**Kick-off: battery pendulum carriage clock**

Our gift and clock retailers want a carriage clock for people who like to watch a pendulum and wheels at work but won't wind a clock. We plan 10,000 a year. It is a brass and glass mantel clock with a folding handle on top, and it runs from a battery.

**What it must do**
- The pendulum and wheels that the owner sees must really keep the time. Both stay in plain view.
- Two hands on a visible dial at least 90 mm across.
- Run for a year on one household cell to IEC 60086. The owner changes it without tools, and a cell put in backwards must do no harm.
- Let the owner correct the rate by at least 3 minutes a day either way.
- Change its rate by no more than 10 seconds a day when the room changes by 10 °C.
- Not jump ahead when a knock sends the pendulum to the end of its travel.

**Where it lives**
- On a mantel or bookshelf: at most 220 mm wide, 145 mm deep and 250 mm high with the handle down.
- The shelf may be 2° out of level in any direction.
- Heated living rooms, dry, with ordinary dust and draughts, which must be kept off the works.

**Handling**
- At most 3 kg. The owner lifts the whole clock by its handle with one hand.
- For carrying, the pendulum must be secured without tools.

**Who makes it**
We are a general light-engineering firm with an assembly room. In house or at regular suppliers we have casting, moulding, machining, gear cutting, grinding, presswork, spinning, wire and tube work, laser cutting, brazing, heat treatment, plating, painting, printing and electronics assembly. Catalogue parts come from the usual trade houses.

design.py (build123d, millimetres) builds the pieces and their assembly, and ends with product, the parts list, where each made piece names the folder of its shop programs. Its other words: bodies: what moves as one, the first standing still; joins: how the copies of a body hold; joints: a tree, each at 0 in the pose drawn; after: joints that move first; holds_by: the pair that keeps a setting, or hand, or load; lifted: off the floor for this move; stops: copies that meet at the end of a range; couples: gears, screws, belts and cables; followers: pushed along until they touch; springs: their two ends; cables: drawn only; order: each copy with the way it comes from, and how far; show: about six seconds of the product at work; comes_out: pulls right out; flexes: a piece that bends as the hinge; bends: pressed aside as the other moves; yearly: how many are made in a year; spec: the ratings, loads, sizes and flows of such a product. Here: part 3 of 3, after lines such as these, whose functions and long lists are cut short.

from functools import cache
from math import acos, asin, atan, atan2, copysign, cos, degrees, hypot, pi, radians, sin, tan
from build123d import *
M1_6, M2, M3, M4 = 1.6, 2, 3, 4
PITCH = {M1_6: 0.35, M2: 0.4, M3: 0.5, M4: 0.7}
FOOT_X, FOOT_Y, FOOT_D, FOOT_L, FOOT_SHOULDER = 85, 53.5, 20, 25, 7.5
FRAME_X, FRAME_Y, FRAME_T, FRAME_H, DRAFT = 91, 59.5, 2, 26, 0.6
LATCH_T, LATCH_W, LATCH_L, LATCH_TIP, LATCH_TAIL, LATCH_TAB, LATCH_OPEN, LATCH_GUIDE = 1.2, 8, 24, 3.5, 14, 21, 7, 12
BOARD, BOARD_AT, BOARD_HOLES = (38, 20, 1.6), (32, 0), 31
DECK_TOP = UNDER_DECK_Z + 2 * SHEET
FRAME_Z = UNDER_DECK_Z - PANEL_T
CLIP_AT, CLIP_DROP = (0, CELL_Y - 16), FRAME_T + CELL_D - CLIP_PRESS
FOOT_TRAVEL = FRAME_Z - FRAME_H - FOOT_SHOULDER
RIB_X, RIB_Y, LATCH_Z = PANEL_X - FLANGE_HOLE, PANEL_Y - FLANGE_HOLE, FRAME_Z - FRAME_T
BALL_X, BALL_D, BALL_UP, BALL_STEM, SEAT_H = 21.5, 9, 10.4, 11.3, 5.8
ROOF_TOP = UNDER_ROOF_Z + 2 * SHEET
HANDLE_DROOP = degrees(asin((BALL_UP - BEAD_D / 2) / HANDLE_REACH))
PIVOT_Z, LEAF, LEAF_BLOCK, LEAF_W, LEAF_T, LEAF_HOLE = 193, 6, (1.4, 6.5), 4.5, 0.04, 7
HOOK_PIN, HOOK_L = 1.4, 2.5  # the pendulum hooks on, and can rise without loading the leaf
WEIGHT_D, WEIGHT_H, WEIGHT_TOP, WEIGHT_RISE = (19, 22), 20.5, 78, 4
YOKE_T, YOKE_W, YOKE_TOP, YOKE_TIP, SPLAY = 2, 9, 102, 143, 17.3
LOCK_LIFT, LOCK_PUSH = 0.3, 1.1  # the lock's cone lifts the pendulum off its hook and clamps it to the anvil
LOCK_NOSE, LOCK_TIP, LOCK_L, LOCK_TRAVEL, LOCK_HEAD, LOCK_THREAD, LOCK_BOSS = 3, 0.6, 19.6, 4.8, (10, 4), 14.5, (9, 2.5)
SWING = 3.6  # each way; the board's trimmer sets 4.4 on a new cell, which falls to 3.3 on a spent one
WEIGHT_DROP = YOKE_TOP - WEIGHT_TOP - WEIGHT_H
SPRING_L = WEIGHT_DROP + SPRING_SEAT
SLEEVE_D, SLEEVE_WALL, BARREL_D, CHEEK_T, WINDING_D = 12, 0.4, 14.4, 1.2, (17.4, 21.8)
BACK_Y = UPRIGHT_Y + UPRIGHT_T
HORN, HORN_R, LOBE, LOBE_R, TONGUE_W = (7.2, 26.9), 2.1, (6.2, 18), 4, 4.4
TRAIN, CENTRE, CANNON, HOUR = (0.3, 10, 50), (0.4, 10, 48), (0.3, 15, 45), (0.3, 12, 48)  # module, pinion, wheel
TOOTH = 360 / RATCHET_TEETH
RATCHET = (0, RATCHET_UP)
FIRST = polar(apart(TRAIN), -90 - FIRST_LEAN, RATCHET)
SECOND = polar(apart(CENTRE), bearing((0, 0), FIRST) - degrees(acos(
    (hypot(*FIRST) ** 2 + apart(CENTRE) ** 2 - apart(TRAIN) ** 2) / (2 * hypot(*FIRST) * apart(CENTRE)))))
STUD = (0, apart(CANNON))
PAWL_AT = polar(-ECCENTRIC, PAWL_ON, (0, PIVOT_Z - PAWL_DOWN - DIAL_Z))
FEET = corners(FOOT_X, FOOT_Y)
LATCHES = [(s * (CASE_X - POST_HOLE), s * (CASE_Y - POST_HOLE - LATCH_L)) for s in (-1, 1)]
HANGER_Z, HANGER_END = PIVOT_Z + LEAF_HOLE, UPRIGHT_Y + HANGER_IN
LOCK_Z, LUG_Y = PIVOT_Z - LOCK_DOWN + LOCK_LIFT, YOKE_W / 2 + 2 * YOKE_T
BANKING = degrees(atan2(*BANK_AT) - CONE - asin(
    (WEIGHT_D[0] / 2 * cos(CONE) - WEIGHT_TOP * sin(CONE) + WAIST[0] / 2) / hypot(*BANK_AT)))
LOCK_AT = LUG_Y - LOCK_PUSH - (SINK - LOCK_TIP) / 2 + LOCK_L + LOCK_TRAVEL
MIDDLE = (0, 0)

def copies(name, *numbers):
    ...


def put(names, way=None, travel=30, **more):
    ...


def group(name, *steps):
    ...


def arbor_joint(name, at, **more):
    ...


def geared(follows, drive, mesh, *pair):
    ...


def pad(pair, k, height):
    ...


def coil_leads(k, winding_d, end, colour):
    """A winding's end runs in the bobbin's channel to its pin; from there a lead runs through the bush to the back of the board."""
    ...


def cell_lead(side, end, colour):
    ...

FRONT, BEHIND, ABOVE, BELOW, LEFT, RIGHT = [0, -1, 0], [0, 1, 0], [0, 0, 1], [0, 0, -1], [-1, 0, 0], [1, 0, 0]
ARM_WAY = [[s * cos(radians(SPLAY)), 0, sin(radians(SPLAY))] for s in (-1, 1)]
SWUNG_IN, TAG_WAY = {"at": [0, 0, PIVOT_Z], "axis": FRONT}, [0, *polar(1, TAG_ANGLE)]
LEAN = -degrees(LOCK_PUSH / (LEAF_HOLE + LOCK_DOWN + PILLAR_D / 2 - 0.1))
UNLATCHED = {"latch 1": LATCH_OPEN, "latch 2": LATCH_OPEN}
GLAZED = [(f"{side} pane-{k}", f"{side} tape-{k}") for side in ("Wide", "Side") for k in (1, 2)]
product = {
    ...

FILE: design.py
    "bodies": {
        "frame": ["Under deck-1"],
        "cover": ["Rim-1", *copies("Post", 4), *copies("Peg", 4), *[copy for pair in GLAZED for copy in pair], "Under roof-1",
                  *copies("Roof screw", 4), "Roof-1", "Plaque-1", *copies("Ball seat", 2), *copies("Ball", 2), *copies("Nut", 4, 5)],
        "handle": ["Grip-1", *copies("Bow", 2)],
        "spring": ["Suspension spring-1"],
        "spring block": ["Spring block-1"],
        "pendulum": ["Pendulum head-1", "Rod-1", "Rating spring-1", "Yoke-1", "Nut-3", "Tube-1", "Magnet-1", "Counterweight-1",
                     *copies("Plug", 2), *copies("Plug screw", 2), "Pawl pin-1", "Pawl screw-1", "E-clip-1"],
        "weight": ["Weight-1"],
        "pawl": ["Pawl-1", "Pawl pipe-1"],
        "click": ["Detent arbor-1", "Click-1", "Click arm-1"],
        "ratchet": ["Ratchet arbor-1", "Ratchet wheel-1"],
        "first": ["First arbor-1", "Train wheel-1"],
        "second": ["Second arbor-1", "Train wheel-2"],
        "centre": ["Centre wheel-1"],
        "minutes": ["Centre arbor-1", "Friction washer-1", "Collar-1", "Cannon pinion-1", "Minute hand-1", "Hand nut-1"],
        "minute wheel": ["Minute wheel-1", "Minute pinion-1"],
        "hours": ["Hour wheel-1", "Hour hand-1"],
        "lock": ["Lock screw-1"],
        "cell clip": ["Cell clip-1"],
        **{f"latch {k}": [f"Latch-{k}"] for k in (1, 2)},
        **{f"foot {k}": [f"Foot-{k}"] for k in range(1, 5)},
    },
    "joins": [
        ["Band-1", "Long panel-1", "glue"], ["Plaque-1", "Roof-1", "glue"], *[[tape, glass, "glue"] for glass, tape in GLAZED],
        *[[cap, "Coil housing-1", "press"] for cap in copies("Coil cap", 2)],
        ["Drive winding-1", "Bobbin-1", "tie"], ["Sense winding-1", "Drive winding-1", "tie"],
        ["Sleeve-1", "Bobbin-1", "glue"], *[[pin, "Bobbin-1", "press"] for pin in copies("Coil pin", 4)],
        ["Pawl-1", "Pawl pipe-1", "press"],
        ["Rod-1", "Pendulum head-1", "glue"],  # thread locker
        *[[core, "Tube-1", "glue"] for core in ("Plug-1", "Plug-2", "Magnet-1", "Counterweight-1")],
        *[[jewel, "Back plate-1", "press"] for jewel in copies("Jewel", 3)],
        *[[pin, "Front plate-1", "press"] for pin in (*copies("Jewel", 4, 5, 6), "Stud-1", "Guard pin-1")],
        ["Click-1", "Detent arbor-1", "press"], ["Click arm-1", "Detent arbor-1", "press"],
        ["Ratchet wheel-1", "Ratchet arbor-1", "press"], ["Train wheel-1", "First arbor-1", "press"], ["Train wheel-2", "Second arbor-1", "press"],
        ["Collar-1", "Centre arbor-1", "press"], ["Cannon pinion-1", "Centre arbor-1", "press"],
        ["Minute wheel-1", "Minute pinion-1", "press"], ["Hour hand-1", "Hour wheel-1", "press"],
        ["Bezel-1", "Dial back-1", "crimp"], ["Bezel-1", "Dial-1", "crimp"],
        *[[stud, "Dial back-1", "stake"] for stud in (*copies("Dial pillar", 4), "Lock anvil-1")],
        *[[bow, "Grip-1", "glue"] for bow in copies("Bow", 2)],
    ],

    "joints": [
        {"name": "cover", "type": "slide", "on": "frame", "moves": "cover", "at": [0, 0, DECK_TOP], "axis": ABOVE, "range": [0, 180], "comes_out": True,
         "holds_by": "hand", "after": UNLATCHED},  # guided for the length of its pegs, then free in the hand
        *[{"name": f"latch {k}", "type": "slide", "on": "frame", "moves": f"latch {k}", "at": [x, y, LATCH_Z], "axis": FRONT if y > 0 else BEHIND, "range": [0, LATCH_OPEN],
           "holds_by": [f"Curved washer-{k}", f"Latch-{k}"]} for k, (x, y) in enumerate(LATCHES, 1)],
        {"name": "cell clip", "type": "hinge", "on": "frame", "moves": "cell clip", "at": [*CLIP_AT, FRAME_Z - CLIP_DROP], "axis": ABOVE, "holds_by": ["Curved washer-3", "Cell clip-1"]},
        {"name": "handle", "type": "hinge", "on": "cover", "moves": "handle", "at": [0, 0, ROOF_TOP + BALL_UP], "axis": RIGHT,
         "range": [0, 180 + 2 * HANDLE_DROOP], "holds_by": "hand"},
        # The coil's pulse drives the swing; the leaf bends along its length, and is taken as a hinge at its middle
        {"name": "swing", "type": "hinge", "on": "spring", "moves": "spring block", **SWUNG_IN, "range": [-BANKING, BANKING], "flexes": "Suspension spring-1"},
        # Fore and aft the spring hangs free on its screw, and the pendulum can rise in its hook until the tube meets the coil
        {"name": "lean", "type": "hinge", "on": "frame", "moves": "spring", "at": [0, 0, HANGER_Z], "axis": RIGHT, "range": [LEAN, 0.6]},
        {"name": "hook", "type": "slide", "on": "spring block", "moves": "pendulum", "at": [0, 0, PIVOT_Z - LEAF_HOLE], "axis": ABOVE, "range": [0, 1.2], "holds_by": "hand"},
        {"name": "rating", "type": "screw", "on": "pendulum", "moves": "weight", "at": [0, 0, PIVOT_Z], "axis": ABOVE, "pitch": PITCH[M3],
         "range": [360 * travel / PITCH[M3] for travel in (-WEIGHT_DROP, WEIGHT_RISE)], "holds_by": ["Rating spring-1", "Weight-1"]},  # from the yoke to the thread's run-out
        {**arbor_joint("pawl", PAWL_AT, range=[-104, 20]), "on": "pendulum"},
        arbor_joint("click", HORN, range=[-10, 1]),  # lifted, its arm meets the guard pin
        arbor_joint("ratchet", RATCHET, holds_by=["Click-1", "Ratchet wheel-1"]),
        arbor_joint("first", FIRST), arbor_joint("second", SECOND), arbor_joint("centre", MIDDLE),
        {**arbor_joint("minutes", MIDDLE, holds_by=["Friction washer-1", "Centre wheel-1"]), "on": "centre"},
        arbor_joint("minute wheel", STUD), arbor_joint("hours", MIDDLE),
        {"name": "lock", "type": "screw", "on": "frame", "moves": "lock", "at": [0, BACK_Y, LOCK_Z], "axis": FRONT, "pitch": PITCH[M4],
         "range": [360 * travel / PITCH[M4] for travel in (LOCK_AT - BACK_Y - LOCK_BOSS[1] - LOCK_THREAD, LOCK_TRAVEL)], "comes_out": True,
         "after": {**UNLATCHED, "cover": 180, "lean": LEAN, "hook": LOCK_LIFT}},
        *[{"name": f"foot {k}", "type": "screw", "on": "frame", "moves": f"foot {k}", "at": [x, y, 0], "axis": ABOVE, "pitch": PITCH[M4],
           "range": [360 * travel / PITCH[M4] for travel in (FRAME_Z - FRAME_H - FOOT_L, FOOT_TRAVEL)], "comes_out": True, "lifted": True} for k, (x, y) in enumerate(FEET, 1)],
    ],
    "stops": [
        {"joint": "swing", "at": -BANKING, "between": ["Weight-1", "Dial pillar-1"]},
        {"joint": "swing", "at": BANKING, "between": ["Weight-1", "Dial pillar-2"]},
        {"joint": "rating", "at": -360 * WEIGHT_DROP / PITCH[M3], "between": ["Weight-1", "Yoke-1"]},
        {"joint": "handle", "at": 0, "between": ["Grip-1", "Roof-1"]},
        {"joint": "handle", "at": 180 + 2 * HANDLE_DROOP, "between": ["Grip-1", "Roof-1"]},
        {"joint": "lock", "at": 360 * LOCK_TRAVEL / PITCH[M4], "between": ["Lock screw-1", "Yoke-1"]},
        {"joint": "lean", "at": LEAN, "between": ["Yoke-1", "Lock anvil-1"]},
        {"joint": "hook", "at": 0, "between": ["Pendulum head-1", "Spring block-1"]},
        *[{"joint": f"latch {k}", "at": at, "between": [f"Latch-{k}", f"Rivet-{k}"]} for k in (1, 2) for at in (0, LATCH_OPEN)],
        *[{"joint": f"foot {k}", "at": 360 * FOOT_TRAVEL / PITCH[M4], "between": [f"Foot-{k}", "Base frame-1"]} for k in range(1, 5)],
    ],
    "followers": [
        {"joint": "pawl", "between": ["Pawl-1", "Ratchet wheel-1"], "toward": 1},
        {"joint": "click", "between": ["Click-1", "Ratchet wheel-1"], "toward": 1},
    ],
    "couples": [
        geared("first", "ratchet", TRAIN, "Train wheel-1", "Ratchet arbor-1"),
        geared("second", "first", TRAIN, "Train wheel-2", "First arbor-1"),
        geared("centre", "second", CENTRE, "Centre wheel-1", "Second arbor-1"),
        geared("minute wheel", "minutes", CANNON, "Minute wheel-1", "Cannon pinion-1"),
        geared("hours", "minute wheel", HOUR, "Hour wheel-1", "Minute pinion-1"),
    ],
    "bends": [["Cell clip-1", "Cell-1"]],
    "springs": [{"copy": "Rating spring-1", "from": ["pendulum", [0, 0, PIVOT_Z - YOKE_TOP]], "to": ["weight", [0, 0, PIVOT_Z - YOKE_TOP + SPRING_L]]}],
    "cables": [
        *coil_leads(0, WINDING_D[1] - 0.2, pad("sense", 0, 0), "yellow"), *coil_leads(3, WINDING_D[0] + 0.2, pad("sense", 1, 0), "red"),
        *coil_leads(1, WINDING_D[0] - 0.2, pad("drive", 0, 0), "green"), *coil_leads(2, BARREL_D + 0.2, pad("drive", 1, 0), "blue"),
        cell_lead(1, pad("cell", 1, BOARD[2]), "red"), cell_lead(-1, pad("cell", 0, BOARD[2]), "black"),
    ],
    "spec": {"volts": 1.5, "watts": 0.0003, "run_hours": 8760, "size": [200, 131, 227], "grams": 2600,
             "loads": [{"on": "Grip-1", "newtons": 26, "way": ABOVE}]},
    "order": [
        put("Under deck-1"), put(copies("Corner block", 4), BELOW), put(copies("Block screw", 4), ABOVE),
        put(copies("Long panel", 2) + copies("Side panel", 2), BELOW), put("Band-1", FRONT),
        group("base frame",
              put("Base frame-1"), put(copies("Latch", 2) + ["Cell clip-1"], BELOW), put(copies("Curved washer", 3), BELOW), put(copies("Rivet", 3), ABOVE)),
        put("@base frame", BELOW), put(copies("Frame screw", 6), ABOVE),
        put(copies("Contact", 2) + ["Board-1"], BELOW), put(copies("Tapping screw", 4), BELOW),
        put("Deck-1", ABOVE),
        # The leads are soldered to the coil's pins, and to the board once the coil is on the deck; they are no step here
        group("coil",
              put("Bobbin-1"), put("Sleeve-1", RIGHT), put(copies("Coil pin", 4), TAG_WAY), put("Drive winding-1", in_place="wound"), put("Sense winding-1", in_place="wound"),
              put("Coil housing-1", LEFT), put("Coil cap-1", LEFT), put("Coil cap-2", RIGHT), put("Bracket-1", BEHIND), put(copies("Coil screw", 2), BEHIND)),
        put("@coil", ABOVE), put(copies("Bracket screw", 2), BELOW), put(copies("Bracket nut", 2), ABOVE), put(copies("Foot", 4), BELOW),
        put("Upright-1", ABOVE), put(copies("Upright screw", 2), FRONT), put(copies("Washer", 3), BEHIND), put(copies("Nut", 2), BEHIND),
        put("Hanger-1", FRONT), put("Hanger screw-1", BEHIND), put("Lock screw-1", BEHIND),
        group("tube",
              put("Tube-1"), put("Magnet-1", RIGHT, turn={**SWUNG_IN, "angle": 20}), put("Counterweight-1", LEFT, turn={**SWUNG_IN, "angle": -20}),
              put("Plug-1", ARM_WAY[0]), put("Plug-2", ARM_WAY[1])),
        put("@tube", RIGHT, turn={**SWUNG_IN, "angle": 26}),
        group("pawl", put("Pawl pipe-1"), put("Pawl-1", FRONT)),
        group("pendulum",
              put("Rod-1"), put("Weight-1", BELOW, 40), put("Rating spring-1", BELOW), put("Yoke-1", BELOW), put("Nut-3", BELOW),
              put("Pendulum head-1", ABOVE), put("Pawl pin-1", FRONT), put("Pawl screw-1", BEHIND), put("@pawl", FRONT), put("E-clip-1", BELOW)),
        put("@pendulum", FRONT), put("Plug screw-1", ARM_WAY[0]), put("Plug screw-2", ARM_WAY[1]),
        put("Suspension spring-1, Spring block-1", path=[[0, 0, -HOOK_L - 0.05], [0, 5, 0], [0, 0, -4.5], [30, 0, 0]]), put("Spring screw-1", LEFT),
        group("clutch", put("Centre arbor-1"), put("Centre wheel-1", BEHIND), put("Friction washer-1", BEHIND), put("Collar-1", BEHIND)),
        group("second", put("Second arbor-1"), put("Train wheel-2", FRONT)),
        group("first", put("First arbor-1"), put("Train wheel-1", FRONT)),
        group("ratchet", put("Ratchet arbor-1"), put("Ratchet wheel-1", FRONT)),
        group("click", put("Detent arbor-1"), put("Click-1", FRONT), put("Click arm-1", FRONT)),
        group("front plate", put("Front plate-1"), put(copies("Jewel", 4, 5, 6), BEHIND), put("Stud-1, Guard pin-1", FRONT)),
        group("minute wheel", put("Minute pinion-1"), put("Minute wheel-1", BEHIND)),
        group("movement",
              put("Back plate-1"), put(copies("Jewel", 3), FRONT), put(copies("Standoff", 2), BEHIND), put(copies("Plate screw", 9, 10), FRONT),
              put(copies("Plate pillar", 4), FRONT), put(copies("Plate screw", 4), BEHIND),
              *[put(f"@{name}", FRONT) for name in ("clutch", "second", "first", "ratchet", "click", "front plate")],
              put(copies("Plate screw", 5, 6, 7, 8), FRONT), put("Cannon pinion-1", FRONT), put("@minute wheel", FRONT),
              put("E-clip-2", ABOVE), put("Hour wheel-1", FRONT)),
        put("@movement", path=[[2, 0, -8], [0, -40, 0]]), put(copies("Pillar washer", 2), BEHIND), put(copies("Pillar screw", 2), BEHIND),
        group("dial",
              put("Dial back-1"), put(copies("Dial pillar", 4) + ["Lock anvil-1"], BEHIND), put("Dial-1", FRONT), put("Bezel-1", FRONT)),
        put("@dial", FRONT, 50), put(copies("Pillar washer", 3, 4, 5, 6), BEHIND), put(copies("Pillar screw", 3, 4, 5, 6), BEHIND),
        put("Hour hand-1", FRONT), put("Minute hand-1", FRONT), put("Hand nut-1", FRONT),
        group("handle", put("Grip-1"), put("Bow-1", LEFT), put("Bow-2", RIGHT), put("Ball-1", RIGHT, 10), put("Ball-2", LEFT, 10)),
        *[group(f"taped {glass}", put(glass), put(tape, in_place="wound")) for glass, tape in GLAZED],
        group("cover",
              put("Under roof-1"), put(copies("Post", 4), BELOW), put(copies("Roof screw", 4), ABOVE), put("Roof-1", ABOVE), put("Plaque-1", ABOVE),
              put(copies("Ball seat", 2), ABOVE), put("@handle", ABOVE), put(copies("Nut", 4, 5), BELOW),
              *[put(f"@taped {glass}", BELOW, 170) for glass, _ in GLAZED], put("Rim-1", BELOW), put(copies("Peg", 4), BELOW)),
        put("@cover", ABOVE, 180, aside={"Latch-1": [0, LATCH_OPEN, 0], "Latch-2": [0, -LATCH_OPEN, 0]}),
        put("Cell-1", BELOW),  # with its clip swung aside
    ],
    "show": [
        *[{"move": move, "seconds": 1 / 3} for k in range(1, 7) for move in ({"swing": SWING}, {"swing": -SWING, "ratchet": k * TOOTH})],
        {"move": {"swing": 0}, "seconds": 0.2},
        {"move": {"minutes": -360}, "seconds": 2, "steady": True},
    ],
}
